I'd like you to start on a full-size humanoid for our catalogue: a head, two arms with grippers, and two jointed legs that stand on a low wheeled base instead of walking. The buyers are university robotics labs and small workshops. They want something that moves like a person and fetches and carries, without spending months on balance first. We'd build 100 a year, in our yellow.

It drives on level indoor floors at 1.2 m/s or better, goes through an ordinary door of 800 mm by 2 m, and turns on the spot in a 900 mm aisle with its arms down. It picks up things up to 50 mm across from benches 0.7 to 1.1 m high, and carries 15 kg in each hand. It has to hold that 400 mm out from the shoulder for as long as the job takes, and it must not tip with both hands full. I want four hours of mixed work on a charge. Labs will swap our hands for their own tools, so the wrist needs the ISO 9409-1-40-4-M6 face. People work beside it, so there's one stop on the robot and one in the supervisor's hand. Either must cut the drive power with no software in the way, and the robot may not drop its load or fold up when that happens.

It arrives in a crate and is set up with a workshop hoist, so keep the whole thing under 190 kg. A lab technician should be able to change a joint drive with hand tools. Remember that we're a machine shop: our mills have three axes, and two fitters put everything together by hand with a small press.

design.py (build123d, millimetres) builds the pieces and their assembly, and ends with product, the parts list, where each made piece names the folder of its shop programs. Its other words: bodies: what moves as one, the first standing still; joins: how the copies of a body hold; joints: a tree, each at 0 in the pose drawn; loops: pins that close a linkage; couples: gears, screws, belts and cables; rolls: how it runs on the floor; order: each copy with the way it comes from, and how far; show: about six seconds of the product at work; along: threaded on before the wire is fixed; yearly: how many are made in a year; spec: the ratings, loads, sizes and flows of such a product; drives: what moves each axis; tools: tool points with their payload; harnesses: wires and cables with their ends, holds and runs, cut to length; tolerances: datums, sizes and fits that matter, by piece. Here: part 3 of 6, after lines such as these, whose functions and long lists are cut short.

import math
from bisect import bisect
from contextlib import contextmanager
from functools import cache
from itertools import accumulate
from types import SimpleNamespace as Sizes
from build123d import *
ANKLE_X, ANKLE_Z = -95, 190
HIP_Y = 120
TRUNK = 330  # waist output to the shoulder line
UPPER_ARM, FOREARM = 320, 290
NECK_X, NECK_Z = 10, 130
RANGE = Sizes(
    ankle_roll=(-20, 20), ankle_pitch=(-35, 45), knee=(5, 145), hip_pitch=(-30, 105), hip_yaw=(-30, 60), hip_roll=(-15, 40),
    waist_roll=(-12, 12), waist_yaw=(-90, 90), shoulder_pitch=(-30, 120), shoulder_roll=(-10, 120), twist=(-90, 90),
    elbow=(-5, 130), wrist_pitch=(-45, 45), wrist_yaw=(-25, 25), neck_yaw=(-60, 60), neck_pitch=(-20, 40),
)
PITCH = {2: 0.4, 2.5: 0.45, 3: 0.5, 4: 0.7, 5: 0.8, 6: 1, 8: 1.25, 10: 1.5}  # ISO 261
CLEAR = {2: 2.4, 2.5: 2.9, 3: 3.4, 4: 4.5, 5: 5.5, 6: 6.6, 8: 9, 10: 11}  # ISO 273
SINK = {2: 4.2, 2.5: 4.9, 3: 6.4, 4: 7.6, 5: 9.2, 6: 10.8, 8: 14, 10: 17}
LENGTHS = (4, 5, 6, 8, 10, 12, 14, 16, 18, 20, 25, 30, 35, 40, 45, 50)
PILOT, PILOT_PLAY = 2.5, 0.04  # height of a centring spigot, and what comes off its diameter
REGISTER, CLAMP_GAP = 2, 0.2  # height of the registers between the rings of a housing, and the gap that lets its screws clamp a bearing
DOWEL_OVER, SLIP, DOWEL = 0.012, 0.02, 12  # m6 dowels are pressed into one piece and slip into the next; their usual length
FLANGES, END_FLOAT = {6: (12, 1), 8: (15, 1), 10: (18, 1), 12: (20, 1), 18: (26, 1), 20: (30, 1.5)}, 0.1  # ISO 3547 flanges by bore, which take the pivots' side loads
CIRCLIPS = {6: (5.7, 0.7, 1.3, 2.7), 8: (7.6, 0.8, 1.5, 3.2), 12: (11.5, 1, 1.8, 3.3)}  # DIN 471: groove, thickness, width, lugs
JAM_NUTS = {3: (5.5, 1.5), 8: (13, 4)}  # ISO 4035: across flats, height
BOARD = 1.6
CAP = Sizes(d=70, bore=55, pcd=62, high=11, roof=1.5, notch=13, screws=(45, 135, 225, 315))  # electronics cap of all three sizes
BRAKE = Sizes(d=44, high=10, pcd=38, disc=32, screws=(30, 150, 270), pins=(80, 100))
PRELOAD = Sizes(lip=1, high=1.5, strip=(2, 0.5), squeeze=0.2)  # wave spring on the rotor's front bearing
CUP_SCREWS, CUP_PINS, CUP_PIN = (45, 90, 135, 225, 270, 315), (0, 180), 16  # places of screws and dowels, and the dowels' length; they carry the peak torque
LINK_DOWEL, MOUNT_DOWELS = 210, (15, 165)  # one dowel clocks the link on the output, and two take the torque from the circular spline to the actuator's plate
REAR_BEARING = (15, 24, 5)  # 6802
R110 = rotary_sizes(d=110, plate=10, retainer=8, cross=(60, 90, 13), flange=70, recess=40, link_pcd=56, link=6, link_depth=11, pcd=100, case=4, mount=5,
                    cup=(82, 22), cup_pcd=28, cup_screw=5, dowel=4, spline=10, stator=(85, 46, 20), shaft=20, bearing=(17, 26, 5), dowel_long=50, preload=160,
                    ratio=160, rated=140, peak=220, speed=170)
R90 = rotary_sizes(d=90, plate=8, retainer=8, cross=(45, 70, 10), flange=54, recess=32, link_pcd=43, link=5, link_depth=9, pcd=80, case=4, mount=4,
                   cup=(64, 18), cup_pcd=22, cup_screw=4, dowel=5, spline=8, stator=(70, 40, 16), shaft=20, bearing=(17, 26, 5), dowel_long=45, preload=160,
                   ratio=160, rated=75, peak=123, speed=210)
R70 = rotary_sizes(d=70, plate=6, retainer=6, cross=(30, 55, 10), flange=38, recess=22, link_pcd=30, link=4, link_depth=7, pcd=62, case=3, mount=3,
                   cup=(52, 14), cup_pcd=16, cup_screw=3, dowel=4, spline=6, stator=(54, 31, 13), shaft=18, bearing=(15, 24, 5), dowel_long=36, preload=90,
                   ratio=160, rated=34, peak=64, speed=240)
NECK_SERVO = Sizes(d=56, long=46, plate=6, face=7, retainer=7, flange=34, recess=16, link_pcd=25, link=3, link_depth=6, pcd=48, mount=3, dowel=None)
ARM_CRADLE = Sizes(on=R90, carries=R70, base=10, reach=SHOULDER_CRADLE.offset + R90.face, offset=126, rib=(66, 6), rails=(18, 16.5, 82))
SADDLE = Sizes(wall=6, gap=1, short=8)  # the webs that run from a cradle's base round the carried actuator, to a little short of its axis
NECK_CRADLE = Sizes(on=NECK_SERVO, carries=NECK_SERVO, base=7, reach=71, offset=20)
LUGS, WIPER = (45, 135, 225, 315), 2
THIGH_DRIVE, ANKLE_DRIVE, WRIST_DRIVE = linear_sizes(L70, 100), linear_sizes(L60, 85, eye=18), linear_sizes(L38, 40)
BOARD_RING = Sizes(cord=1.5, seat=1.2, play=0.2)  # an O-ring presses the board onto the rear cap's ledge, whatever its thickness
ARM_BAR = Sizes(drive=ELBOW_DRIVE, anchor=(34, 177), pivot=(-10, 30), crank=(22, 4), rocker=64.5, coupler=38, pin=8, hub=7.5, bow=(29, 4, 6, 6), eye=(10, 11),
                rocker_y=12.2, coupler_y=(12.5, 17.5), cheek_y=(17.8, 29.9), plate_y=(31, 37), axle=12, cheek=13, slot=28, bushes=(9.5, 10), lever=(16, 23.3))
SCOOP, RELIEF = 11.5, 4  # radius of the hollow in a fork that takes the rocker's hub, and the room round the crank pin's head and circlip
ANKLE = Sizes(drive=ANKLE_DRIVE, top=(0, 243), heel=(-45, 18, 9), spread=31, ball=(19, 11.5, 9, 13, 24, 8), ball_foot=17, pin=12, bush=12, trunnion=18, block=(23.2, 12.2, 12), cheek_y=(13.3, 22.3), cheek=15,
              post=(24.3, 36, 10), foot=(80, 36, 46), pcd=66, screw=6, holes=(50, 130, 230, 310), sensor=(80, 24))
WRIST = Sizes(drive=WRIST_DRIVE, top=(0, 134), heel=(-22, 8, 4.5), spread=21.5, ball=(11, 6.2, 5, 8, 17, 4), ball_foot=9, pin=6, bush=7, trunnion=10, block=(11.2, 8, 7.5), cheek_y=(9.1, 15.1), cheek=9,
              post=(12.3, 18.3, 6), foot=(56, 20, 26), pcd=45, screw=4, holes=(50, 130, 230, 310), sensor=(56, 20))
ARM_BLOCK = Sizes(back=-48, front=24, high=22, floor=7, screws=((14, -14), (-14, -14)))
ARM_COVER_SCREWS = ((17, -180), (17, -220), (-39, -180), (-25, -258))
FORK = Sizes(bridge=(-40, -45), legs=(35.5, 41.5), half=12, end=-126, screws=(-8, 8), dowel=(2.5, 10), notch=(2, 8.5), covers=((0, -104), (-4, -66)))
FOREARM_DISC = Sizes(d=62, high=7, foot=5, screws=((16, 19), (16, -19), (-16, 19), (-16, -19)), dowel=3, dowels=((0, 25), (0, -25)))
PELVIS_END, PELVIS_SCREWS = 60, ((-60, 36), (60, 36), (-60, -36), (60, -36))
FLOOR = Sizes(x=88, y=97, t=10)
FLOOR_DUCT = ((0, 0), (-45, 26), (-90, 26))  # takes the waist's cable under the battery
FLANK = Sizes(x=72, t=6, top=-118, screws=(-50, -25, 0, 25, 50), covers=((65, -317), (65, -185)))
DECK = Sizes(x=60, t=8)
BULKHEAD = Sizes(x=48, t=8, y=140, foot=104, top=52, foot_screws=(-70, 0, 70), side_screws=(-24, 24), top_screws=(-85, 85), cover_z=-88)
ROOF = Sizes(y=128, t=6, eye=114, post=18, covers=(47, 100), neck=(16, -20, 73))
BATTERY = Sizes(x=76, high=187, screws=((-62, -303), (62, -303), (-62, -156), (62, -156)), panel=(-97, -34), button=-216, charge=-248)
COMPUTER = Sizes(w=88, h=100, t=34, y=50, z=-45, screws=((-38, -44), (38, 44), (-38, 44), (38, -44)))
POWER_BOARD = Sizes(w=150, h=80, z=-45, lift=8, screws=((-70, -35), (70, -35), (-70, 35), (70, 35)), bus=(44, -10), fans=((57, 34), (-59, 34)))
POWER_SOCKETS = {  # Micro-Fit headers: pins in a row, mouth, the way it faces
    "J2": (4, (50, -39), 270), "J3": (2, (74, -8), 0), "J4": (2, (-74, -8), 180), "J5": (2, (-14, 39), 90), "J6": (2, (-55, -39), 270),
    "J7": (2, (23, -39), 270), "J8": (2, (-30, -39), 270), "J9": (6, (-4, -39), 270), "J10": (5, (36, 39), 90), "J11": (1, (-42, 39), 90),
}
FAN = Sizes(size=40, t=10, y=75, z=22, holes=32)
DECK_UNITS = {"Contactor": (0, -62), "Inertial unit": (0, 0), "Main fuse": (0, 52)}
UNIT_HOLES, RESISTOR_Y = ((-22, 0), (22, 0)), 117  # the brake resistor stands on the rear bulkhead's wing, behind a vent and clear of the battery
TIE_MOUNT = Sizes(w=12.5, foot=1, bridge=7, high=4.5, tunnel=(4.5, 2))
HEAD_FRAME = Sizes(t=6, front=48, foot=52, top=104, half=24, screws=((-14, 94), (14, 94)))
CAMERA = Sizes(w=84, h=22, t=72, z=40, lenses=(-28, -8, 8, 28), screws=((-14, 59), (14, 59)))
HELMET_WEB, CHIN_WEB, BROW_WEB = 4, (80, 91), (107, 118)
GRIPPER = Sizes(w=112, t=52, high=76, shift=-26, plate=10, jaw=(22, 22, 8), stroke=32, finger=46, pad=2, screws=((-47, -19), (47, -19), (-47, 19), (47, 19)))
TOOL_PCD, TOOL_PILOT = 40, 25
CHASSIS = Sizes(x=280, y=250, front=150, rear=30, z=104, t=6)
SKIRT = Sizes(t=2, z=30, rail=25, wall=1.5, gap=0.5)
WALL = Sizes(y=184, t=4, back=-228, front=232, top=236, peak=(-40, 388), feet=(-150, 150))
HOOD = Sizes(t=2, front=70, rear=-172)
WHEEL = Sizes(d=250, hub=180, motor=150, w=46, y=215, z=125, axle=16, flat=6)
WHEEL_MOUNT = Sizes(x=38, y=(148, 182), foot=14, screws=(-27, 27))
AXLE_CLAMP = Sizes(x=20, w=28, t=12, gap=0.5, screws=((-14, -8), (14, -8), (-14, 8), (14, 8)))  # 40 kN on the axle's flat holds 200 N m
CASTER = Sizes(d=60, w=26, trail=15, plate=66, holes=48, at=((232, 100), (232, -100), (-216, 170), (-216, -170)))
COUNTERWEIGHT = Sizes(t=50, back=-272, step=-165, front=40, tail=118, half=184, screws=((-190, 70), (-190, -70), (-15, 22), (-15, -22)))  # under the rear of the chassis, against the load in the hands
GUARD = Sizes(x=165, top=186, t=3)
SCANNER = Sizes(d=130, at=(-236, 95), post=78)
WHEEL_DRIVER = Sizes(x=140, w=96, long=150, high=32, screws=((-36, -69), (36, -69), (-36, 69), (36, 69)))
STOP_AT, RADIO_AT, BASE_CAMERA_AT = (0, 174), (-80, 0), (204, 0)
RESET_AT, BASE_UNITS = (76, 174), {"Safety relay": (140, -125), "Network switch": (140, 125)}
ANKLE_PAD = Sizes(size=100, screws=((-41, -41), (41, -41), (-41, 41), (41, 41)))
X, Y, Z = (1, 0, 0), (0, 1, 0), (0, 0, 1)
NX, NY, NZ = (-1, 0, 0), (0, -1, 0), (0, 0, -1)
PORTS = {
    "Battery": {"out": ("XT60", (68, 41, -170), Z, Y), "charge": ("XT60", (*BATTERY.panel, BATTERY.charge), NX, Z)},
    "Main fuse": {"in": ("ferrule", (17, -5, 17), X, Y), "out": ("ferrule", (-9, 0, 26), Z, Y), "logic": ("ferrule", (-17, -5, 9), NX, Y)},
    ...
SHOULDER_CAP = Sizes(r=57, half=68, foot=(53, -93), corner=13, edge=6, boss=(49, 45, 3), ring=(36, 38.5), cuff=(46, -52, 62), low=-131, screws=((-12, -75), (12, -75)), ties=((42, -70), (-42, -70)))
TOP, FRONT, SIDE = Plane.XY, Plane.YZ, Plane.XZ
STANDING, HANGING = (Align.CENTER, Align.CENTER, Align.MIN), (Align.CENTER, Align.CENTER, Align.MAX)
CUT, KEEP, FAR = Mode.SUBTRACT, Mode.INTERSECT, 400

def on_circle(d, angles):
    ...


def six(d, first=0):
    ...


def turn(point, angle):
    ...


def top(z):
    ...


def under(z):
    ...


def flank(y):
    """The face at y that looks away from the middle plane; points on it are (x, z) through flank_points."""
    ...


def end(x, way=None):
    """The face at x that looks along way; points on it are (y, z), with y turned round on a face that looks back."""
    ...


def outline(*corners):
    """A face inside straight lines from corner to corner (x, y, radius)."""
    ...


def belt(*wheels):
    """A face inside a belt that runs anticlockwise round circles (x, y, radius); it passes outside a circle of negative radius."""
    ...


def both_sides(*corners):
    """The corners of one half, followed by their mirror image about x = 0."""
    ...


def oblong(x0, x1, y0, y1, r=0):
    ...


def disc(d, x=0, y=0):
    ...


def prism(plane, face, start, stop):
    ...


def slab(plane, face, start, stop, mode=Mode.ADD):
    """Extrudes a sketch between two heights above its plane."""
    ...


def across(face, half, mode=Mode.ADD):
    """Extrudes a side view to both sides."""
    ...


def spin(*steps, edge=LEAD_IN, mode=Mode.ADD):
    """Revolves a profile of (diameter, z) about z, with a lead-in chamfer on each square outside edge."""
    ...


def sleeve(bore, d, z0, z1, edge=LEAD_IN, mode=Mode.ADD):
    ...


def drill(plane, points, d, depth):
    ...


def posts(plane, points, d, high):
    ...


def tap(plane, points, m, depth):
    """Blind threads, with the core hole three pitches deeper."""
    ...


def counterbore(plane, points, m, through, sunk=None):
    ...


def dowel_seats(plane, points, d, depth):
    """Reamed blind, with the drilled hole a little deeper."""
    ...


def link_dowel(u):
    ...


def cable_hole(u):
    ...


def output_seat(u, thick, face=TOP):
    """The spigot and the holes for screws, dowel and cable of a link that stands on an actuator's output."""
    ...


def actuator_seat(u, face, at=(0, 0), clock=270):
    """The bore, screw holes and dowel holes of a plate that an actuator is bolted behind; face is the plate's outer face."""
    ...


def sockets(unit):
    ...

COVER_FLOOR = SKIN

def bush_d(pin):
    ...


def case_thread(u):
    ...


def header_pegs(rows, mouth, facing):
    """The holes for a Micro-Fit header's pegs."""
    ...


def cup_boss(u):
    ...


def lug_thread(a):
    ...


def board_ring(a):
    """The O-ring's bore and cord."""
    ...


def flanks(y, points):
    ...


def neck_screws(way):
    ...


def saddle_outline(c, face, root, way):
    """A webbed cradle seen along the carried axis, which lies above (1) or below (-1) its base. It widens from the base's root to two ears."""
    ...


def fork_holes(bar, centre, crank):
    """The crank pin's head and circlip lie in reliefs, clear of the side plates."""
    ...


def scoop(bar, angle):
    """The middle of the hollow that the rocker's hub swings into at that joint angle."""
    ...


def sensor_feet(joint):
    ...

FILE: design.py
def make_pelvis_plate():
    """Takes the two hip roll actuators and the waist roll actuator; z = 0 is its back."""
    u = R110
    with BuildPart() as plate:
        slab(TOP, belt((-HIP_Y, 0, PELVIS_END), (HIP_Y, 0, PELVIS_END)), 0, u.plate)
        for y in (-HIP_Y, 0, HIP_Y):
            actuator_seat(u, top(u.plate), (y, 0), 90)
        drill(top(u.plate), PELVIS_SCREWS, 3, u.plate)
    return plate.part


# ================================================================ Arms
ARM_FACE = -ARM_CRADLE.offset - R70.face
ELBOW_ANCHOR = (-ARM_BAR.anchor[0], ARM_BAR.anchor[1] - UPPER_ARM)
ELBOW_PIVOT = (-ARM_BAR.pivot[0], ARM_BAR.pivot[1] - UPPER_ARM)
ELBOW_CRANK = (-ARM_BAR.crank[0], ARM_BAR.crank[1])
ARM_SCREWS = [(x, ARM_FACE + z) for x, z in ARM_BLOCK.screws]


def make_arm_cradle():
    """Hangs from the roll output, and turns in under the roll actuator to carry the twist actuator. Two rails stiffen its back, and a saddle its ring."""
    c = ARM_CRADLE
    half, ring, face, (start, rib), (inner, high, run) = c.on.flange / 2 + 1, c.carries.d / 2, c.offset + c.carries.plate, c.rib, c.rails
    with BuildPart() as cradle:
        across(outline((-half, c.base), (-half, 0), (start, 0, 11), (c.offset, SADDLE.short - c.reach, 10.5), (c.offset, -c.reach - ring), (face, -c.reach - ring), (face, c.base),
                       (run + 8, c.base, 10.5), (run - 8, high, 11), (16, high, 11), (0, c.base, 10.5)), ring + SADDLE.wall)
        add(prism(FRONT, saddle_outline(c, high, -rib, -1), start, face).fuse(prism(TOP, belt((start, half, 0), (0, 0, half), (start, -half, 0)), -rib, high)), mode=KEEP)
        slab(FRONT, disc(2 * (ring + SADDLE.gap), 0, -c.reach), start, c.offset, CUT)
        slab(FRONT, oblong(-inner, inner, c.base, high), -half, face, CUT)
        output_seat(c.on, c.base)
        drill(top(high), six(c.on.link_pcd), SINK[c.on.link], high - c.base)
        actuator_seat(c.carries, end(face), (0, -c.reach), 90)
        tap(top(c.base), [(-z, y) for y, z in SHOULDER_CAP.screws], 3, 7)
        slab(TOP, belt((44, 0, 8.5), (54, 0, 8.5)), 0, c.base, CUT)
    return cradle.part


def make_arm_block():
    """Stands on the twist output, between the side plates, and takes the elbow actuator's rear eye."""
    b, bar, half = ARM_BLOCK, ARM_BAR, ARM_BAR.plate_y[0]
    with BuildPart() as block:
        slab(TOP, oblong(b.back, b.front, -half, half, 3), ARM_FACE - b.high, ARM_FACE)
        slab(TOP, oblong(b.back - 20, ELBOW_ANCHOR[0] + bar.eye[0] + 3.5, -bar.eye[1] / 2 - 0.3, bar.eye[1] / 2 + 0.3, 4.5), ARM_FACE - b.high, ARM_FACE, CUT)
        drill(under(ARM_FACE - b.high), [(0, 0)], 38, b.high - b.floor)
        output_seat(R70, b.floor, under(ARM_FACE))
        across(disc(bar.pin, *ELBOW_ANCHOR), half, CUT)
        for plane, points in flanks(half, ARM_SCREWS):
            tap(plane, points, 5, 9)
    return block.part


def make_arm_plate():
    """Laser-cut, and the same on both sides; the crank's pin slides in past its end."""
    b, bar, thick = ARM_BLOCK, ARM_BAR, ARM_BAR.plate_y[1] - ARM_BAR.plate_y[0]
    with BuildPart() as plate:
        slab(TOP, belt((0, -UPPER_ARM, 15), (*ELBOW_PIVOT, 10), (b.front - 8, -225, 8), (b.front - 3, ARM_FACE - 3, 3), (b.back + 3, ARM_FACE - 3, 3), (b.back + 12, -165, 12), (-22, -262, 9)), 0, thick)
        slab(TOP, belt((-8, -258, 7), (-12, -205, 11)), 0, thick, CUT)
        drill(top(thick), [(0, -UPPER_ARM)], bush_d(bar.axle), thick)
        drill(top(thick), [ELBOW_ANCHOR, ELBOW_PIVOT], bar.pin, thick)
        drill(top(thick), ARM_SCREWS, CLEAR[5], thick)
        drill(top(thick), ARM_COVER_SCREWS, 3, thick)
    return plate.part


FORK_SCREWS = [(x, s * sum(FORK.legs) / 2) for x in FORK.screws for s in (1, -1)]
FORK_DOWELS = [(0, s * sum(FORK.legs) / 2) for s in (1, -1)]


def make_elbow_fork():
    """Two cheeks on the elbow's axle, and two legs that reach round the forearm's twist actuator; the cable passes a notch in the bridge."""
    bar, f = ARM_BAR, FORK
    x, z = scoop(bar, RANGE.elbow[1])
    with BuildPart() as fork:
        across(belt((-f.half, f.end, 0), (f.half, f.end, 0), (f.half, f.bridge[0], 0), (-x, z, -SCOOP), (0, 0, bar.cheek), (*ELBOW_CRANK, bar.hub + 1), (-f.half - 18, -26, -18)), f.legs[1])
        slab(FRONT, outline(*both_sides((f.legs[1], f.end), (f.legs[1], f.bridge[0] + 1, 3), (bar.cheek_y[1], f.bridge[0] + 1, 3.2), (bar.cheek_y[1], 30))), -FAR, FAR, KEEP)
        slab(FRONT, oblong(-bar.cheek_y[0], bar.cheek_y[0], f.bridge[0] + 4, 60, 9), -FAR, FAR, CUT)
        slab(FRONT, oblong(-f.legs[0], f.legs[0], f.end - 20, f.bridge[1], 3.2), -FAR, FAR, CUT)
        slab(TOP, oblong(f.notch[0], 40, -f.notch[1], f.notch[1]), f.bridge[1], f.bridge[0] + 14, CUT)
        fork_holes(bar, (0, 0), ELBOW_CRANK)
        dowel_seats(under(f.end), FORK_DOWELS, f.dowel[0], f.dowel[1] / 2)
        tap(under(f.end), [(x, -y) for x, y in FORK_SCREWS], 3, 8)
        for point in f.covers:
            across(disc(3, *point), FAR, CUT)
    return fork.part


def make_twist_plate():
    """z = 0 is the actuator's mounting face."""
    with BuildPart() as plate:
        slab(TOP, belt(*[w for s in (1, -1) for w in ((s * (FORK.legs[1] - 3), -s * (FORK.half - 3), 3), (s * (FORK.legs[1] - 3), s * (FORK.half - 3), 3), (0, 0, R70.d / 2))]), 0, R70.plate)
        actuator_seat(R70, top(R70.plate))
        drill(top(R70.plate), [(y, x) for x, y in FORK_SCREWS], CLEAR[3], R70.plate)
        drill(top(R70.plate), [(y, x) for x, y in FORK_DOWELS], FORK.dowel[0] + SLIP, R70.plate)
    return plate.part


def make_forearm_disc():
    d = FOREARM_DISC
    with BuildPart() as plate:
        spin((cable_hole(R70), -PILOT), (R70.recess - PILOT_PLAY, -PILOT), (R70.recess - PILOT_PLAY, 0), (d.d, 0), (d.d, d.high), (cable_hole(R70), d.high))
        counterbore(top(d.high), six(R70.link_pcd), R70.link, d.high)
        drill(top(d.high), d.screws, 4, d.high)
        drill(top(d.high), d.dowels, d.dowel, d.high)
        drill(top(d.high), link_dowel(R70), R70.cup_screw + SLIP, d.high)
    return plate.part


FOREARM_TOP = FOREARM + FORK.end - R70.face - FOREARM_DISC.high


def make_forearm_bone():
    """Runs from the twist output to the wrist's fork, beside the two wrist actuators."""
    j, d = WRIST, FOREARM_DISC
    neck, boss = FOREARM_TOP - d.foot, j.spread - j.ball[4] / 2
    with BuildPart() as bone:
        across(belt((0, 0, j.cheek), (8, 56, 21), (15, 110, 15), (30, neck, 0), (-5.5, neck, 0), (*j.top, 5.5), (10, j.top[1] - 15.5, -9), (-26, 50, -38)), j.cheek_y[1])
        slab(FRONT, outline(*both_sides((j.cheek_y[1], -20), (j.cheek_y[1], 30, 30), (9, 48, 60), (boss, 112, 60), (boss, neck))), -FAR, FAR, KEEP)
        slab(FRONT, oblong(-j.cheek_y[0], j.cheek_y[0], -20, 25, 5), -FAR, FAR, CUT)
        slab(TOP, disc(d.d), neck, FOREARM_TOP)
        across(disc(bush_d(j.trunnion)), FAR, CUT)
        across(disc(j.ball[5], *j.top), FAR, CUT)
        drill(top(FOREARM_TOP), d.screws, CLEAR[4], d.foot)
        drill(top(FOREARM_TOP), d.dowels, d.dowel + SLIP, d.foot)
        drill(top(FOREARM_TOP), [(-8, 0)], 16, d.foot)
    return bone.part


GRIPPER_SCREWS = [(GRIPPER.shift + x, y) for x, y in GRIPPER.screws]


def make_tool_plate():
    g = GRIPPER
    with BuildPart() as plate:
        slab(TOP, oblong(g.shift - g.w / 2, g.shift + g.w / 2, -WRIST.sensor[0] / 2, WRIST.sensor[0] / 2, 7), -g.plate, 0)
        slab(TOP, disc(TOOL_PILOT - PILOT_PLAY), 0, PILOT)
        counterbore(under(-g.plate), sensor_feet(WRIST), 6, g.plate)
        drill(TOP, GRIPPER_SCREWS, 4, g.plate)
    return plate.part


def make_gripper_case():
    """An electric parallel gripper: motor, self-locking worm gear, pinion and two racks, with a T-slot for the jaws."""
    g = GRIPPER
    long, wide, _ = g.jaw
    reach = g.stroke + long + 0.5
    with BuildPart() as case:
        slab(TOP, oblong(-g.w / 2, g.w / 2, -g.t / 2, g.t / 2, 6), -g.high, 0)
        for s in (1, -1):
            across(oblong(s * (g.w / 2 - 5), s * (g.w / 2 + 9), -g.high + 22, -12, 4), g.t, CUT)
            slab(flank(s * g.t / 2), oblong(-36, 36, s * 14, s * (g.high - 22), 5), -1, 0, CUT)
            slab(flank(s * g.t / 2), disc(28, 0, s * 34), -1, 0)
        slab(TOP, oblong(-reach, reach, -wide / 2 + 4.9, wide / 2 - 4.9), -g.high, 15 - g.high, CUT)
        slab(TOP, oblong(-reach, reach, -wide / 2 - 0.1, wide / 2 + 0.1), 3.9 - g.high, 10.1 - g.high, CUT)
        counterbore(under(-g.high), g.screws, 4, g.high, g.high - 8)
        sockets("Gripper")
    return case.part


FINGER_SCREWS, JAW_THREAD, FINGER_T = ((3.5, -5), (3.5, 5)), 7.5, 8


def make_gripper_jaw():
    """With its rack. z = 0 is the case's underside, and the jaw grips toward -x."""
    long, wide, high = GRIPPER.jaw
    with BuildPart() as jaw:
        slab(TOP, oblong(-long / 2, long / 2, -wide / 2, wide / 2), 4, 10)
        slab(TOP, oblong(-long / 2, long / 2, 5 - wide / 2, wide / 2 - 5), -0.2, 4)
        slab(TOP, oblong(-long / 2, long / 2, -wide / 2, wide / 2, 2), -high, -0.2)
        slab(TOP, oblong(-long / 2, long / 2, 0.15, wide / 2 - 5.5), 10, 10.3)
        slab(TOP, oblong(-GRIPPER.stroke - long, long / 2, 0.15, wide / 2 - 5.5), 10.3, 14)
        drill(under(-high), FINGER_SCREWS, 3, JAW_THREAD)
    return jaw.part


def make_finger():
    g, half = GRIPPER, GRIPPER.jaw[0] / 2
    face = g.pad - half - 0.5
    with BuildPart() as finger:
        across(outline((half, 0), (face, 0), (face, -g.finger), (face + FINGER_T, -g.finger, 2), (face + FINGER_T, -6), (half, -6, 1)), g.jaw[1] / 2 - 1)
        drill(TOP, FINGER_SCREWS, CLEAR[3], 6)
    return finger.part


def make_finger_pad():
    with BuildPart() as pad:
        slab(TOP, oblong(-14, 14, -9, 9, 3), 0, GRIPPER.pad)
    return pad.part


# ================================================================ Trunk and head
DECK_Z = FLANK.top - DECK.t
FLANK_SCREWS = [(x, z) for z in (FLOOR.t / 2 - TRUNK, DECK_Z + DECK.t / 2) for x in FLANK.screws]
BULKHEAD_X = BULKHEAD.x + BULKHEAD.t / 2
DECK_SCREWS = [(s * BULKHEAD_X, y) for s in (1, -1) for y in BULKHEAD.foot_screws]
ROOF_SCREWS = [(s * BULKHEAD_X, y) for s in (1, -1) for y in BULKHEAD.top_screws]
SHOULDER_SCREWS = [(s * BULKHEAD_X, z) for s in (1, -1) for z in BULKHEAD.side_screws]
COMPUTER_SCREWS = [(s * COMPUTER.y + y, COMPUTER.z + z) for s in (1, -1) for y, z in COMPUTER.screws]
POWER_SCREWS = [(y, POWER_BOARD.z + z) for y, z in POWER_BOARD.screws]
FAN_HOLES = [(s * FAN.holes / 2, s * FAN.holes / 2) for s in (1, -1)]
DECK_HOLES, BASE_HOLES = ([(x + a, y + b) for x, y in units.values() for a, b in UNIT_HOLES] for units in (DECK_UNITS, BASE_UNITS))


def make_trunk_floor():
    with BuildPart() as floor:
        slab(TOP, oblong(-FLOOR.x, FLOOR.x, -FLOOR.y, FLOOR.y, 24), 0, FLOOR.t)
        for s in (1, -1):
            slab(TOP, oblong(-62, 62, s * 42, s * 76, 12), 3, FLOOR.t, CUT)
        for a, b in zip(FLOOR_DUCT, FLOOR_DUCT[1:]):
            slab(TOP, belt((*a, 5), (*b, 5)), 3, FLOOR.t, CUT)
        output_seat(R110, FLOOR.t)
        for plane, points in flanks(FLOOR.y, [(x, FLOOR.t / 2) for x in FLANK.screws]):
            tap(plane, points, 4, 11)
    return floor.part

def make_flank():
    with BuildPart() as plate:
        slab(TOP, oblong(-FLANK.x, FLANK.x, -TRUNK, FLANK.top, 5), 0, FLANK.t)
        for z0, z1 in ((-286, -246), (-238, -198)):
            slab(TOP, oblong(-56, 56, z0, z1, 10), 0, FLANK.t, CUT)
        slab(TOP, oblong(-50, 50, -172, -140, 10), 0, FLANK.t, CUT)
        drill(top(FLANK.t), FLANK_SCREWS + list(BATTERY.screws), CLEAR[4], FLANK.t)
        drill(top(FLANK.t), [(s * x, z) for x, z in FLANK.covers for s in (1, -1)], 3, FLANK.t)
    return plate.part


def make_deck():
    with BuildPart() as deck:
        slab(TOP, oblong(-DECK.x, DECK.x, -FLOOR.y, FLOOR.y, 4), 0, DECK.t)
        drill(top(DECK.t), DECK_SCREWS, CLEAR[4], DECK.t)
        drill(top(DECK.t), DECK_HOLES, 4, DECK.t)
        for plane, points in flanks(FLOOR.y, [(x, DECK.t / 2) for x in FLANK.screws]):
            tap(plane, points, 4, 11)
    return deck.part


def make_bulkhead():
    """Front and back are alike: one carries the computers, the other the power board, the fans and the brake resistor."""
    b = BULKHEAD
    with BuildPart() as plate:
        slab(TOP, outline(*both_sides((b.foot, FLANK.top), (b.foot, -66, 12), (b.y, -36, 4), (b.y, b.top, 6))), 0, b.t)
        slab(TOP, oblong(-46, 46, 10, 38, 8), 0, b.t, CUT)
        for s in (1, -1):
            slab(TOP, oblong(s * 22, s * 60, -110, -22, 6), 0, b.t, CUT)
            drill(top(b.t), [(s * RESISTOR_Y, z) for z, _ in UNIT_HOLES], 4, b.t)
            drill(top(b.t), [(s * FAN.y, FAN.z)], FAN.size - 4, b.t)
            drill(top(b.t), [(s * FAN.y + y, FAN.z + z) for y, z in FAN_HOLES], 3, b.t)
            tap(end(s * b.y), [(s * z, b.t / 2) for z in b.side_screws], 4, 11)
            tap(end(s * b.foot), [(s * b.cover_z, b.t / 2)], 3, 7)
        drill(top(b.t), COMPUTER_SCREWS + POWER_SCREWS, 3, b.t)
        tap(flank(FLANK.top), [(y, b.t / 2) for y in b.foot_screws], 4, 11)
        tap(flank(b.top), [(y, -b.t / 2) for y in b.top_screws], 4, 8)
    return plate.part


def make_shoulder_plate():
    with BuildPart() as plate:
        slab(TOP, belt(*[w for s in (1, -1) for w in ((s * BULKHEAD_X, -s * 24, 6), (s * BULKHEAD_X, s * 24, 6), (0, 0, 48))]), 0, R90.plate)
        actuator_seat(R90, top(R90.plate))
        counterbore(top(R90.plate), SHOULDER_SCREWS, 4, R90.plate)
    return plate.part


def make_roof():
    x = BULKHEAD.x + BULKHEAD.t
    with BuildPart() as roof:
        slab(TOP, oblong(-x, x, -ROOF.y, ROOF.y, 14), 0, ROOF.t)
        actuator_seat(NECK_SERVO, top(ROOF.t), (NECK_X, 0))
        drill(top(ROOF.t), [(-28, 0)], 18, ROOF.t)
        drill(top(ROOF.t), ROOF_SCREWS, CLEAR[4], ROOF.t)
        drill(top(ROOF.t), [(a * ROOF.covers[0], b * ROOF.covers[1]) for a in (1, -1) for b in (1, -1)] + neck_screws(1) + neck_screws(-1), 3, ROOF.t)
        drill(top(ROOF.t), [(0, s * ROOF.eye) for s in (1, -1)], 8, ROOF.t)
    return roof.part


def make_eye_post():
    with BuildPart() as post:
        spin((0, -ROOF.t), (8, -ROOF.t), (8, 0), (0, 0), edge=0)
        slab(TOP, outline(*six(17)), 0, ROOF.post)
        drill(top(ROOF.post), [(0, 0)], 8, 15)
    return post.part


def make_lifting_eye():
    """DIN 580 M8."""
    with BuildPart() as eye:
        spin((0, -13), (8, -13), (8, 0), (20, 0), (20, 3), (12, 7), (0, 7))
        with Locations((0, 0, 18)):
            Torus(14, 4, rotation=(0, 90, 0))
    return eye.part


def make_battery():
    """13S10P of 21700 cells with their protection board, in an aluminium case. Its on/off button and charging socket face a window in the back"""
    b, (face, side) = BATTERY, BATTERY.panel
    with BuildPart() as pack:
        slab(TOP, oblong(-b.x, b.x, -FLOOR.y, FLOOR.y, 6), FLOOR.t - TRUNK, FLOOR.t + b.high - TRUNK)
        slab(TOP, oblong(58, b.x + 4, 26, 56, 3), PORTS["Battery"]["out"][1][2], 0, CUT)
        slab(FRONT, belt((side, b.button, 11), (side, b.charge, 11)), face, -b.x)
        slab(FRONT, disc(16, side, b.button), face - 2, face)
        for plane, points in flanks(FLOOR.y, b.screws):
            drill(plane, points, 4, 9)
        sockets("Battery")
        x, y, z = PORTS["Battery"]["out"][1]
        for s in (1, -1):
            slab(TOP, disc(3.5, x, y + s * 3.6), z - 9, z - 1)
    return pack.part


def make_tie_mount():
    """The cable lies along x on its bridge."""
    m = TIE_MOUNT
    with BuildPart() as mount:
        slab(TOP, oblong(-m.w / 2, m.w / 2, -m.w / 2, m.w / 2, 1), 0, m.foot)
        slab(TOP, oblong(-m.w / 2 + 1, m.w / 2 - 1, -m.bridge / 2, m.bridge / 2), m.foot, m.high)
        across(oblong(-m.tunnel[0] / 2, m.tunnel[0] / 2, m.foot, m.foot + m.tunnel[1]), m.w, CUT)
    return mount.part


def make_computer():
    c = COMPUTER
    with BuildPart() as box:
        slab(TOP, oblong(-c.w / 2, c.w / 2, -c.h / 2, c.h / 2, 4), 0, 3)
        slab(TOP, oblong(-c.w / 2, c.w / 2, 11 - c.h / 2, c.h / 2 - 11, 4), 3, c.t)
        for k in range(-5, 6):
            slab(TOP, oblong(7 * k - 2, 7 * k + 2, -c.h, c.h), c.t - 9, c.t, CUT)
        drill(top(3), c.screws, CLEAR[3], 3)
        sockets("Computer")
    return box.part


def make_power_board():
    p = POWER_BOARD
    with BuildPart() as board:
        slab(TOP, oblong(-p.w / 2, p.w / 2, -p.h / 2, p.h / 2), 0, BOARD)
        drill(top(BOARD), p.screws, 3.2, BOARD)
        for socket in POWER_SOCKETS.values():
            header_pegs(*socket)
    return board.part


def make_fan():
    with BuildPart() as fan:
        slab(TOP, oblong(-FAN.size / 2, FAN.size / 2, -FAN.size / 2, FAN.size / 2, 3), 0, FAN.t)
        sleeve(18, FAN.size - 3, 0, FAN.t, edge=0, mode=CUT)
        with PolarLocations(13.5, 5):
            Box(12, 2, FAN.t - 2, align=STANDING)
        drill(top(FAN.t), FAN_HOLES, CLEAR[3], FAN.t)
    return fan.part


def make_footed_unit(name, wide, high):
    """Contactor, fuse block, brake resistor, inertial unit, safety relay and network switch: a case on a foot with two holes."""
    with BuildPart() as unit:
        slab(TOP, oblong(-28, 28, -wide / 2, wide / 2, 4), 0, 4)
        slab(TOP, oblong(-17, 17, -wide / 2, wide / 2, 4), 4, high)
        drill(top(4), UNIT_HOLES, CLEAR[4], 4)
        sockets(name)
    return unit.part


def make_servo_case():
    u = NECK_SERVO
    with BuildPart() as case:
        spin((0, -8), (u.flange + 0.1, -8), (u.flange + 0.1, 0), (u.d, 0), (u.d, 3 - u.long), (u.d - 6, -u.long), (0, -u.long))
        drill(TOP, six(u.pcd, 30), u.mount, u.retainer)
        sockets("Neck servo")
    return case.part


def make_servo_output():
    u = NECK_SERVO
    with BuildPart() as output:
        spin((0, -7.9), (u.flange, -7.9), (u.flange, u.face), (u.recess, u.face), (u.recess, u.face - 3), (0, u.face - 3))
        drill(top(u.face), six(u.link_pcd), u.link, u.link_depth + 1)
    return output.part


HEAD_FACE = NECK_CRADLE.offset + NECK_SERVO.face


def make_head_frame():
    """An arm on the pitch servo, with a plate across its front."""
    f, u = HEAD_FRAME, NECK_SERVO
    side = Plane(origin=(0, HEAD_FACE, 0), x_dir=(1, 0, 0), z_dir=(0, 1, 0))
    with BuildPart() as frame:
        slab(SIDE, belt((0, 0, u.flange / 2 + 1), (30, f.foot - 14, -14), (f.front, f.foot, 0), (f.front, f.top, 0), (f.front - f.t, f.top, 0), (6, 62, 18)), -HEAD_FACE - f.t, -HEAD_FACE)
        slab(FRONT, oblong(-f.half, HEAD_FACE, f.foot, f.top), f.front - f.t, f.front)
        output_seat(u, f.t, side)
        drill(end(f.front), f.screws + CAMERA.screws, 3, f.t)
    return frame.part


def make_head_camera():
    c, x = CAMERA, HEAD_FRAME.front + HELMET_WEB
    with BuildPart() as camera:
        slab(FRONT, oblong(-c.w / 2, c.w / 2, c.z - c.h / 2, c.z + c.h / 2, 8), x, x + c.t)
        slab(FRONT, oblong(-20, 20, c.z, 65, 3), x, x + 3)
        posts(end(x + c.t), [(y, c.z) for y in c.lenses], 10, 8)
        drill(end(x + 3), c.screws, CLEAR[3], 3)
        sockets("Head camera")
    return camera.part


# ================================================================ Wheeled base
PLATE_TOP = CHASSIS.z + CHASSIS.t
PAD_T = ANKLE_Z - ANKLE.foot[2] - ANKLE.sensor[1] - PLATE_TOP
CASTER_HOLES = [(a * CASTER.holes / 2, b * CASTER.holes / 2) for a in (1, -1) for b in (1, -1)]
WALL_FOOT = 22
WALL_SCREWS = [(x, s * (WALL.y + WALL_FOOT - 4)) for x in WALL.feet for s in (1, -1)]


def chassis_outline(grown=0.0):
    c = CHASSIS
    x, y = c.x + grown, c.y + grown
    return outline((-x, -y, c.rear + grown), (x, -y, c.front + grown), (x, y, c.front + grown), (-x, y, c.rear + grown))


def make_chassis():
    c = CHASSIS
    with BuildPart() as plate:
        slab(TOP, chassis_outline(), 0, c.t)
        for s in (1, -1):
            slab(TOP, oblong(-WHEEL.d / 2 - 3, WHEEL.d / 2 + 3, s * (WHEEL.y - WHEEL.w / 2 - 3), s * (WHEEL.y + WHEEL.w / 2 + 3), 6), 0, c.t, CUT)
            drill(top(c.t), [(x, s * sum(WHEEL_MOUNT.y) / 2) for x in WHEEL_MOUNT.screws], 6, c.t)
            drill(top(c.t), [(ANKLE_X + x, s * HIP_Y + y) for x, y in ANKLE_PAD.screws], CLEAR[8], c.t)
        drill(top(c.t), [(x + a, y + b) for x, y in CASTER.at for a, b in CASTER_HOLES] + WALL_SCREWS, 6, c.t)
        drill(top(c.t), [(WHEEL_DRIVER.x + x, y) for x, y in WHEEL_DRIVER.screws] + BASE_HOLES, 4, c.t)
        drill(top(c.t), COUNTERWEIGHT.screws, CLEAR[10], c.t)
    return plate.part


def make_counterweight():
    """Flame-cut between the wheels and the rear castors, with holes for a key to reach the ankle pads' screws."""
    w = COUNTERWEIGHT
    right = ((w.back, -w.tail, 10), (w.step, -w.tail, 10), (w.step, -w.half, 10), (w.front, -w.half, 10))
    with BuildPart() as weight:
        slab(TOP, outline(*right, *((x, -y, r) for x, y, r in reversed(right))), 0, w.t)
        drill(top(w.t), [(ANKLE_X + x, s * HIP_Y + y) for x, y in ANKLE_PAD.screws for s in (1, -1)], 18, w.t)
        tap(top(w.t), w.screws, 10, 22)
    return weight.part


def make_skirt(way):
    """The front (1) or rear (-1) half of a band round the chassis."""
    band = chassis_outline(SKIRT.t).cut(chassis_outline()).intersect(oblong(way * SKIRT.gap / 2, way * FAR, -FAR, FAR)).faces()[0]
    with BuildPart() as skirt:
        slab(TOP, band, SKIRT.z, PLATE_TOP - 3)
    return skirt.part


def make_bumper(way):
    """Square tube, bent round the foot of the skirt."""
    half, bore, out = SKIRT.rail / 2, SKIRT.rail / 2 - SKIRT.wall, SKIRT.t + SKIRT.rail / 2
    start, x, y = way * SKIRT.gap / 2, way * (CHASSIS.x + out), CHASSIS.y + out
    with BuildPart() as rail:
        with BuildLine(top(SKIRT.z + half)) as path:
            FilletPolyline((start, -y), (x, -y), (x, y), (start, y), radius=(CHASSIS.front if way > 0 else CHASSIS.rear) + out)
        tube = oblong(-half, half, -half, half, 2 * SKIRT.wall).cut(oblong(-bore, bore, -bore, bore, SKIRT.wall)).faces()[0]
        sweep(FRONT.offset(start) * Pos(-y, SKIRT.z + half) * tube, path.line)
    return rail.part


def make_wall():
    """A side of the housing, which rises to an arch beside the ankle."""
    w, (x, z) = WALL, WALL.peak
    with BuildPart() as wall:
        slab(TOP, outline((w.back, PLATE_TOP), (-14, PLATE_TOP), (-14, WHEEL.z + 14, 10), (14, WHEEL.z + 14, 10), (14, PLATE_TOP), (w.front, PLATE_TOP), (w.front, w.top, 6), (x + 130, w.top, 30), (x + 35, z, 40), (x - 45, z - 14, 80),
                          (w.back, w.top - 6, 10)), 0, w.t)
        slab(TOP, outline((x - 105, w.top + 44, 8), (x - 2, w.top + 44, 8), (x - 2, z - 26, 12), (x - 30, z - 34, 12)), 0, w.t, CUT)
    return wall.part


def make_wall_foot():
    with BuildPart() as foot:
        slab(TOP, oblong(-15, 15, 0, WALL_FOOT + 2), 0, WALL.t)
        drill(top(WALL.t), [(0, WALL_FOOT - 4 - WALL.t)], CLEAR[6], WALL.t)
    return foot.part


HOOD_TOP, HOOD_BEND = WALL.top - 8, 4
SCANNER_SCREWS = [(SCANNER.at[0] + 30, SCANNER.at[1] + y) for y in (-24, 24)]
CAMERA_SCREWS = [(BASE_CAMERA_AT[0], BASE_CAMERA_AT[1] + y) for y in (-62, 62)]


def hood(edge, face, way):
    t, r = HOOD.t, HOOD_BEND
    across(outline((edge, HOOD_TOP), (face, HOOD_TOP, r + t), (face, PLATE_TOP + 1), (face - way * t, PLATE_TOP + 1), (face - way * t, HOOD_TOP - t, r), (edge, HOOD_TOP - t)), WALL.y)


def make_front_hood():
    with BuildPart() as sheet:
        hood(HOOD.front, WALL.front - 6, 1)
        drill(top(HOOD_TOP), CAMERA_SCREWS, CLEAR[4], HOOD.t)
        drill(top(HOOD_TOP), [BASE_CAMERA_AT], 16, HOOD.t)
    return sheet.part


def make_rear_hood():
    with BuildPart() as sheet:
        hood(HOOD.rear, WALL.back + 6, -1)
        slab(TOP, belt((HOOD.rear - 1, 40, 0), (HOOD.rear - 1, -40, 0), (*RADIO_AT, 22)), HOOD_TOP - HOOD.t, HOOD_TOP)
        drill(top(HOOD_TOP), SCANNER_SCREWS, CLEAR[4], HOOD.t)
        drill(top(HOOD_TOP), [RADIO_AT], 12.4, HOOD.t)
        drill(end(WALL.back + 6), [STOP_AT, RESET_AT], 22.4, HOOD.t)
    return sheet.part


def make_guard():
    with BuildPart() as guard:
        slab(TOP, outline((-GUARD.x, PLATE_TOP), (GUARD.x - 40, PLATE_TOP), (GUARD.x - 50, GUARD.top, 20), (20 - GUARD.x, GUARD.top, 20)), 0, GUARD.t)
    return guard.part


def make_ankle_pad():
    half = ANKLE_PAD.size / 2
    with BuildPart() as pad:
        slab(TOP, oblong(-half, half, -half, half, 9), 0, PAD_T)
        counterbore(under(0), sensor_feet(ANKLE), 6, PAD_T)
        drill(top(PAD_T), ANKLE_PAD.screws, 8, PAD_T)
    return pad.part


AXLE_Z, AXLE_END = WHEEL.z - PLATE_TOP, WHEEL.y - WHEEL_MOUNT.y[0]


def make_wheel_mount():
    """The axle lies in its bed, and the clamp bears on the axle's flat, just clear of the mount."""
    m, c, half = WHEEL_MOUNT, AXLE_CLAMP, (WHEEL_MOUNT.y[1] - WHEEL_MOUNT.y[0]) / 2
    high = AXLE_Z + WHEEL.flat - c.gap
    with BuildPart() as mount:
        across(outline(*both_sides((m.x, 0), (m.x, m.foot, 3), (c.x, m.foot), (c.x, high))), half)
        across(belt((0, AXLE_Z, WHEEL.axle / 2), (0, 2 * high, WHEEL.axle / 2)), half, CUT)
        drill(top(m.foot), [(x, 0) for x in m.screws], CLEAR[6], m.foot)
        drill(top(high), c.screws, 6, high)
    return mount.part


def make_axle_clamp():
    c = AXLE_CLAMP
    with BuildPart() as clamp:
        slab(TOP, oblong(-c.x, c.x, -c.w / 2, c.w / 2, 3), 0, c.t)
        drill(top(c.t), c.screws, CLEAR[6], c.t)
    return clamp.part


def make_hub_stator():
    """The hub motor's axle. Its flat takes the torque, and the shoulders at both ends of the flat locate it on the clamp; z points outward."""
    middle, half = sum(WHEEL_MOUNT.y) / 2 - WHEEL.y, AXLE_CLAMP.w / 2 + END_FLOAT
    with BuildPart() as stator:
        spin((0, -AXLE_END), (WHEEL.axle - 0.02, -AXLE_END), (WHEEL.axle - 0.02, -14), (WHEEL.motor, -14), (WHEEL.motor, 14), (0, 14))
        slab(TOP, oblong(WHEEL.flat, 20, -20, 20), middle - half, middle + half, CUT)
    return stator.part


def make_hub_rotor():
    half = WHEEL.w / 2
    with BuildPart() as rotor:
        spin((WHEEL.axle + 0.06, -half + 3), (WHEEL.hub - 24, -half + 3), (WHEEL.hub - 14, -half), (WHEEL.hub, -half), (WHEEL.hub, half), (WHEEL.hub - 14, half), (WHEEL.hub - 24, half - 3), (0, half - 3), (0, 14.2), (WHEEL.motor + 1, 14.2),
             (WHEEL.motor + 1, -14.2), (WHEEL.axle + 0.06, -14.2), edge=0)
    return rotor.part


def make_tyre():
    half = WHEEL.w / 2
    with BuildPart() as tyre:
        revolve(SIDE * outline((WHEEL.hub / 2, -half), (WHEEL.d / 2, -half, 12), (WHEEL.d / 2, half, 12), (WHEEL.hub / 2, half)), Axis.Z)
    return tyre.part


def make_caster_plate():
    half = CASTER.plate / 2
    with BuildPart() as plate:
        slab(TOP, oblong(-half, half, -half, half, 6), -3, 0)
        spin((0, -3), (44, -3), (44, -9), (14, -9), (14, -16.2), (24, -16.2), (24, -19), (0, -19), edge=0)
        drill(TOP, CASTER_HOLES, CLEAR[6], 3)
    return plate.part


CASTER_AXLE = (-CASTER.trail, CASTER.d / 2 - CHASSIS.z)


def make_caster_fork():
    half = CASTER.w / 2 + 0.3
    with BuildPart() as fork:
        across(belt((*CASTER_AXLE, 9), (18, -20, 0), (18, -9.1, 0), (-20, -9.1, 0)), half + 3)
        slab(FRONT, oblong(-half, half, -CHASSIS.z, -16), -FAR, FAR, CUT)
        drill(TOP, [(0, 0)], 14.1, 17)
        across(disc(10, *CASTER_AXLE), half + 1)
    return fork.part


def make_caster_wheel():
    with BuildPart() as wheel:
        revolve(SIDE * outline((5.05, -CASTER.w / 2), (CASTER.d / 2, -CASTER.w / 2, 6), (CASTER.d / 2, CASTER.w / 2, 6), (5.05, CASTER.w / 2)), Axis.Z)
    return wheel.part


def make_wheel_driver():
    d = WHEEL_DRIVER
    with BuildPart() as driver:
        slab(TOP, oblong(-d.w / 2, d.w / 2, -d.long / 2, d.long / 2, 3), 0, 3)
        slab(TOP, oblong(-d.w / 2, d.w / 2, 12 - d.long / 2, d.long / 2 - 12, 3), 3, d.high)
        drill(top(3), d.screws, CLEAR[4], 3)
        sockets("Wheel driver")
    return driver.part


def make_scanner():
    """A laser scanner on its own pedestal."""
    s = SCANNER
    with BuildPart() as scanner:
        spin((0, 0), (96, 0), (96, s.post - 22), (s.d - 14, s.post - 18), (s.d - 6, s.post + 14), (s.d, s.post + 14), (s.d, s.post + 26), (s.d - 10, s.post + 32), (0, s.post + 32))
        drill(under(0), [(x - s.at[0], s.at[1] - y) for x, y in SCANNER_SCREWS], 4, 9)
        sockets("Laser scanner")
    return scanner.part


def make_base_camera():
    with BuildPart() as camera:
        slab(TOP, oblong(-22, 22, -72, 72, 6), 0, 36)
        posts(end(22), [(-40, 20), (0, 20), (40, 20)], 16, 2)
        drill(under(0), [(0, y - BASE_CAMERA_AT[1]) for _, y in CAMERA_SCREWS], 4, 9)
        sockets("Base camera")
    return camera.part


def make_radio():
    """The radio stop's receiver, in a stub aerial with an M12 stud."""
    with BuildPart() as radio:
        spin((0, -12), (12, -12), (12, 0), (30, 0), (30, 12), (24, 18), (24, 214), (18, 220), (0, 220))
        sockets("Radio stop")
    return radio.part


def make_stop_button():
    """A mushroom button in a guard collar, for a 22 mm hole."""
    with BuildPart() as button:
        spin((0, -30), (22, -30), (22, 0), (100, 0), (100, 16), (92, 22), (62, 22), (58, 6), (22, 6), (22, 26), (40, 28), (40, 38), (28, 44), (0, 44))
        sockets("Stop button")
    return button.part


def make_reset_button():
    with BuildPart() as button:
        spin((0, -30), (22, -30), (22, 0), (29, 0), (29, 7), (27, 9), (23, 9), (23, 8), (0, 8))
        sockets("Reset button")
    return button.part


def make_panel_nut(d):
    with BuildPart() as nut:
        slab(TOP, outline(*six(d + 10)), 0, 5)
        drill(top(5), [(0, 0)], d, 5)
    return nut.part


# ================================================================ Putting it together
PLACES, BODIES, JOINS, JOINTS, LOOPS, COUPLES, DRIVES, TOOLS, ORDER = {}, {"base": []}, [], [], [], [], [], [], []
BENCHES = [ORDER]
UNITS, MARKS, MOUNTS = {}, {}, {}
HERE = Location()
SIDES = (("right", -1), ("left", 1))


def axes(frame, origin, z=Z, x=None):
    return frame * Plane(origin=origin, z_dir=z, x_dir=x or (Y if z[0] else X)).location


def point(frame, *p):
    return [round(v, 5) for v in (frame * Pos(*p)).position]


def heading(frame, way):
    return [round(v, 7) for v in (frame * Pos(*way)).position - frame.position]


def copy_of(piece, place, body):
    PLACES.setdefault(piece, []).append(place)
    name = f"{piece}-{len(PLACES[piece])}"
    BODIES.setdefault(body, []).append(name)
    return name


def step(names, frame, way, travel):
    BENCHES[-1].append({"put": list(names), "from": heading(frame, way), "travel": travel} if BENCHES[-1] else {"put": list(names)})


def fit(piece, place, body, way=Z, travel=150, to=None, by="press"):
    """Puts one copy in, from the side that way names in its own coordinates."""
    name = copy_of(piece, place, body)
    step([name], place, way, travel)
    JOINS.extend([name, other, by] for other in ([to] if isinstance(to, str) else to or []))
    return name


def fit_unit(parts, frame, way=Z, travel=150):
    """Puts the parts (piece, place, body) of one bought unit in together."""
    names = [copy_of(*part) for part in parts]
    step(names, frame, way, travel)
    return names


@contextmanager
def bench(name):
    """What is fitted inside this block is built aside, as a group."""
    BENCHES.append([])
    yield "@" + name
    ORDER.append({"group": name, "steps": BENCHES.pop()})


def install(group, frame, way=Z, travel=200):
    step([group], frame, way, travel)


def fasten(piece, frame, points, body, travel):
    places = [frame * Pos(*p) for p in points]
    return fit_unit([(piece, place, body) for place in places], frame, Z, travel)


def bolt(frame, points, m, grip, depth, body, sunk=0.0, travel=None):
    """Socket screws through grip into a thread of that depth; z = 0 of frame is the face that they enter."""
    length = max(n for n in LENGTHS if n <= grip - sunk + depth)
    return fasten(f"Screw M{m}x{length}", frame * Pos(0, 0, -sunk), points, body, travel or length + sunk + 4)


def mark(name):
    """Remembers the last step, so that a harness can be laid after it."""
    MARKS[name] = BENCHES[-1][-1]["put"][0]


def tie_mount(name, frame, at, normal, along, body, host):
    MOUNTS[name] = fit("Tie mount", axes(frame, at, normal, along), body, Z, 15, host, "glue")


def bolt_output(u, seat, thick, body, travel=None):
    bolt(seat * Pos(0, 0, thick), six(u.link_pcd), u.link, thick, u.link_depth - 1.5 * PITCH[u.link], body, u.link + 0.2, travel)


def bolt_mount(u, frame, body):
    bolt(frame * Pos(0, 0, u.plate), six(u.pcd, 30), u.mount, u.plate, u.retainer - 0.5, body, u.mount + 0.2)


def bolt_cover(frame, seats, body, travel=70):
    for plane, points in seats:
        bolt(frame * plane.offset(COVER_FLOOR).location, points, 3, COVER_FLOOR, 5.5, body, travel=travel)


def joint(name, on, moves, frame, axis, span=None, pose=0, kind="hinge", turned=False, **more):
    """turned: the tree runs from moves to on, as it does up the right leg."""
    on, moves, axis = (moves, on, [-v for v in axis]) if turned else (on, moves, axis)
    JOINTS.append({"name": name, "type": kind, "on": on, "moves": moves, "at": point(frame, 0, 0, 0), "axis": heading(frame, axis), **more})
    if span:
        JOINTS[-1]["range"] = [round(v - pose, 2) for v in span]


def loop(a, b, frame, axis, **more):
    LOOPS.append({"between": [a, b], "at": point(frame, 0, 0, 0), "axis": heading(frame, axis), **more})


def ring_name(kind, *sizes):
    return f"{kind} " + "x".join(f"{v:g}" for v in sizes)


def bearing(sizes, place, outer_body, inner_body, way):
    return fit_unit([(ring_name("Outer ring", *sizes), place, outer_body), (ring_name("Inner ring", *sizes), place, inner_body)], place, way)


def bush(pin, long, place, body, to, way=Z):
    return fit(ring_name("Bush", pin, bush_d(pin), long), place, body, way, long + 3, to)


def flanged_bush(pin, long, face, body, to):
    return fit(ring_name("Flanged bush", pin, bush_d(pin), long), face, body, Z, long + 3, to)


def hinge_pin(d, grip, head, body):
    """Slides in along z of the face that its head lies on, and takes its circlip at the far end."""
    pin = fit(ring_name("Hinge pin", d, grip), head, body, Z, grip + 25)
    fit(f"Circlip {d}", head * Pos(0, 0, -grip - END_FLOAT - CIRCLIPS[d][1]), body, NZ, 6, pin, "clamp")


def pivot_pin(d, half, frame, at, body, side=1):
    """Through a joint along y, with its head on that side."""
    hinge_pin(d, 2 * half, axes(frame, (at[0], side * half, at[1]), (0, side, 0)), body)


def dowels(face, points, d, body, to, long=DOWEL, travel=20):
    """Pressed half into a face."""
    for at in points:
        fit(ring_name("Pin", d, long), face * Pos(*at, -long / 2), body, Z, travel, to)


def rotary(name, u, frame, seat, fixed, moving):
    """Builds a strain wave actuator on the bench. frame: its mounting face; seat: its output face."""
    n, out, rotor = u.d, seat * Pos(0, 0, -u.face), name + " rotor"
    level = lambda z: frame * Pos(0, 0, z)
    back = lambda z: level(z) * Rot(180, 0, 0)
    with bench(name + " rotor") as rotor_group:
        shaft = fit(f"Rotor shaft {n}", frame, rotor)
        magnets = fit(f"Rotor {n}", frame, rotor, NZ, to=shaft, by="glue")
        front = bearing(u.bearing, level(u.z_spring - u.bearing[2]), fixed, rotor, Z)
    with bench(name + " bell") as bell_group:
        bell = fit(f"End bell {n}", frame, fixed)
        rear = bearing(REAR_BEARING, level(u.z_bell - REAR_BEARING[2]), fixed, rotor, Z)
    with bench(name + " retainer") as retainer_group:
        retainer = fit(f"Retainer {n}", frame, fixed)
        fit(ring_name("Lip seal", u.flange, u.flange + 8, 4), level(0.5 - u.retainer), fixed, NZ, to=retainer)
        dowels(level((DOWEL - u.dowel_long) / 2), on_circle(u.pcd, MOUNT_DOWELS), u.dowel, fixed, retainer, u.dowel_long, 60)
    with bench(name + " output") as output_group:
        flange = fit(f"Output flange {n}", out, moving)
        tube = fit(f"Cable tube {n}", out, moving, to=flange)
        dowels(seat, link_dowel(u), u.cup_screw, moving, flange)
    with bench(name + " actuator") as group:
        housing = fit(f"Motor housing {n}", frame, fixed)
        fit(f"Wave spring {u.bearing[1]}", level(u.z_spring - PRELOAD.squeeze / 2), fixed, NZ)
        stator = fit(f"Stator {n}", frame, fixed, NZ, to=housing, by="glue")
        install(rotor_group, frame, NZ)
        install(bell_group, frame, NZ)
        if u.slim:
            brake, hub = fit_unit([("Thin brake", level(u.z_web), fixed), ("Thin brake disc", level(u.z_web), rotor)], frame, NZ)
            JOINS.append([brake, bell, "glue"])
        else:
            bolt(back(u.z_web), on_circle(u.pcd, CAP.screws), 3, u.z_back - u.z_web, 6, fixed, travel=40)
            brake, hub = fit_unit([("Brake", level(u.z_web), fixed), ("Brake disc", level(u.z_web), rotor)], frame, NZ)
            bolt(back(u.z_web - BRAKE.high), on_circle(BRAKE.pcd, [-a for a in BRAKE.screws]), 2.5, BRAKE.high, 6, fixed)
        gear = fit_unit([(f"Wave generator {n}", frame, rotor), (f"Flexspline {n}", out, moving), (f"Circular spline {n}", frame, fixed)], frame)
        fit(f"Bearing clamp {n}", out, moving)
        fit(f"Gear case {n}", frame, fixed)
        bearing(u.cross, level(u.z_bearing), fixed, moving, Z)
        install(retainer_group, frame)
        bolt(frame, six(u.pcd), u.case, -u.z_front, case_thread(u) - 1.5 * PITCH[u.case], fixed, u.case + 0.2)
        install(output_group, frame)
        bolt(out * Pos(0, 0, u.z_floor), on_circle(u.cup_pcd, CUP_SCREWS), u.cup_screw, u.z_floor - u.z_cup, cup_boss(u), moving, travel=50)
        dowels(out * Pos(0, 0, u.z_floor - CUP_PIN / 2), on_circle(u.cup_pcd, CUP_PINS), u.cup_screw, moving, flange, CUP_PIN, 50)
        fit("Motor encoder ring", level(u.z_encoder), rotor, NZ, to=shaft, by="glue")
        fit("Output encoder ring", level(u.z_encoder), moving, NZ, to=tube, by="glue")
        board = fit("Joint driver", back(u.z_board), fixed, to=[stator, brake], by="solder")
        fit("Driver cap", level(u.z_board - BOARD), fixed, NZ)
        bolt(back(u.z_board - BOARD - CAP.high), on_circle(CAP.pcd, CAP.screws), 3, CAP.high + BOARD + (u.z_back - u.z_board if u.slim else 0), 6.7, fixed, 3.2)
    JOINS.extend([[front[1], shaft, "press"], [rear[0], bell, "press"], [rear[1], shaft, "press"], [gear[0], shaft, "glue"], [hub, shaft, "glue"]])
    joint(rotor, fixed, rotor, level(u.z_stator), Z)
    COUPLES.append({"follows": rotor, "drive": name, "ratio": -u.ratio, "between": gear[:2], "unit": True})
    DRIVES.append({"joint": name, "by": [stator, magnets], "rated": u.rated, "peak": u.peak, "speed": u.speed, "brake": True})
    UNITS[name] = Sizes(board=board, frame=back(u.z_board), mount=frame, sizes=u)
    return group


def motor_name(a):
    return f"{a.d}x{a.stator[2]}" if a is ANKLE_DRIVE else a.d


def linear(name, a, frame, length, eye):
    """Builds a roller screw actuator on the bench, drawn out to that length between its eyes."""
    n, s, case, nut_body, rod_body = a.d, f"{a.d}x{a.stroke}", name + " case", name + " nut", name + " rod"
    level = lambda z: frame * Pos(0, 0, z)
    slid, tip = level(length - a.closed), level(length) * Rot(0, 180, 0)
    with bench(name + " screw") as screw_group:
        nut, rod = fit_unit([(f"Screw nut {s}", frame, nut_body), (f"Screw rod {s}", slid, rod_body)], frame)
        main = bearing(a.main, level(a.z_main), case, nut_body, Z)
        fit(f"Retaining nut {n}", level(a.z_front), nut_body)
        plug = fit(f"Magnet plug {n}", level(a.z_shell), nut_body, NZ, to=nut, by="glue")
        fit("Encoder magnet", level(a.z_shell - 2), nut_body, NZ, to=plug, by="glue")
    with bench(name + " nose") as nose_group:
        cap = fit(f"Front cap {n}", level(a.z_front), case)
        fit(f"Wiper {s}", level(a.z_guide + a.guide[1]), case, NZ, 30, cap, "glue")
        fit(f"Rod guide {s}", level(a.z_guide), case, NZ, 30, cap, "glue")
    with bench(name + " bracket") as bracket_group:
        bracket = fit(f"Rear bracket {n}", level(a.z_board), case)
        rear = bearing(a.rear, level(a.z_shell), case, nut_body, Z)
    with bench(name + " cap") as cap_group:
        fit(f"Rear cap {n}", level(a.z_cap), case)
        cell = fit(f"Load cell {n}", level(a.eye), case, NZ)
    with bench(name + " actuator") as group:
        shell = fit(f"Shell {s}", frame, case)
        install(screw_group, frame)
        install(nose_group, frame)
        bolt(level(a.z_guide + REGISTER), on_circle(a.pcd, LUGS), a.screw, a.lock + 1, lug_thread(a) - 1.5 * PITCH[a.screw], case)
        brake, hub = fit_unit([(f"Rod brake {s}", level(a.z_brake), case), (f"Rod brake disc {s}", level(a.z_brake), nut_body)], frame, NZ)
        magnets = fit(f"Rod rotor {motor_name(a)}", level(a.z_stator + 1), nut_body, NZ, to=nut, by="glue")
        stator = fit(f"Rod stator {motor_name(a)}", level(a.z_stator), case, NZ, to=shell, by="glue")
        install(bracket_group, frame, NZ)
        fit(ring_name("O-ring", *board_ring(a)), level(a.z_board + BOARD_RING.seat / 2), case, NZ)
        board = fit("Rod driver" if a.board > 30 else "Micro drive", level(a.z_board) * Rot(180, 0, 0), case, to=[stator, brake], by="solder")
        install(cap_group, frame, NZ)
        bolt(level(a.z_cap + a.wall - 2) * Rot(180, 0, 0), on_circle(a.pcd, LUGS), a.screw, a.z_shell - a.z_cap - a.wall + 2, lug_thread(a) - PITCH[a.screw], case)
        for place, (piece, ball), body in ((frame, eye[0], case), (tip, eye[1], rod_body)):
            if ball:
                with bench(body + " eye") as eye_group:
                    fit_unit([(piece, place, body), ball], place)
                    fit(f"Jam nut M{a.tip[0]}", place * Pos(0, 0, a.eye - JAM_NUTS[a.tip[0]][1]), body, travel=20)
                install(eye_group, place, NZ)
            else:
                fit(piece, place, body, NZ)
    JOINS.extend([[main[1], nut, "press"], [rear[0], bracket, "press"], [rear[1], nut, "press"], [brake, shell, "glue"], [hub, nut, "glue"]])
    joint(rod_body, case, rod_body, level(a.z_guide + a.guide[1] / 2), Z, (a.closed, a.closed + a.stroke), length, "slide")
    joint(nut_body, case, nut_body, level(a.z_main), Z)
    COUPLES.append({"follows": nut_body, "drive": rod_body, "ratio": -360 / a.lead, "between": [nut, rod], "unit": True})
    UNITS[name] = Sizes(board=board, frame=level(a.z_board) * Rot(180, 0, 0), mount=frame, sizes=a, motor=[stator, magnets], cell=cell, shell=shell)
    return group


def toward(frame, a, b):
    """A frame at a whose z points to b, and whose y stays as near as it can to the link's."""
    way = (Vector(b) - Vector(a)).normalized()
    return axes(frame, a, tuple(way), tuple(Vector(Y).cross(way))), (Vector(b) - Vector(a)).length

def shared_pin(bar, angle):
    """Where the crank's pin and the pin that rod, rocker and coupler share lie at that joint angle."""
    a, b = Vector(bar.pivot), Vector(turn(bar.crank, -angle))
    span, way = (b - a).length, (b - a).normalized()
    along = (bar.rocker**2 - bar.coupler**2 + span**2) / (2 * span)
    return tuple(b)[:2], tuple(a + way * along + Vector(-way.Y, way.X) * math.sqrt(bar.rocker**2 - along**2))[:2]


def lever(frame, a, b):
    """A frame at a, in the linkage's plane, whose x points to b."""
    return axes(frame, (a[0], 0, a[1]), (a[1] - b[1], 0, b[0] - a[0]), (b[0] - a[0], 0, b[1] - a[1]))
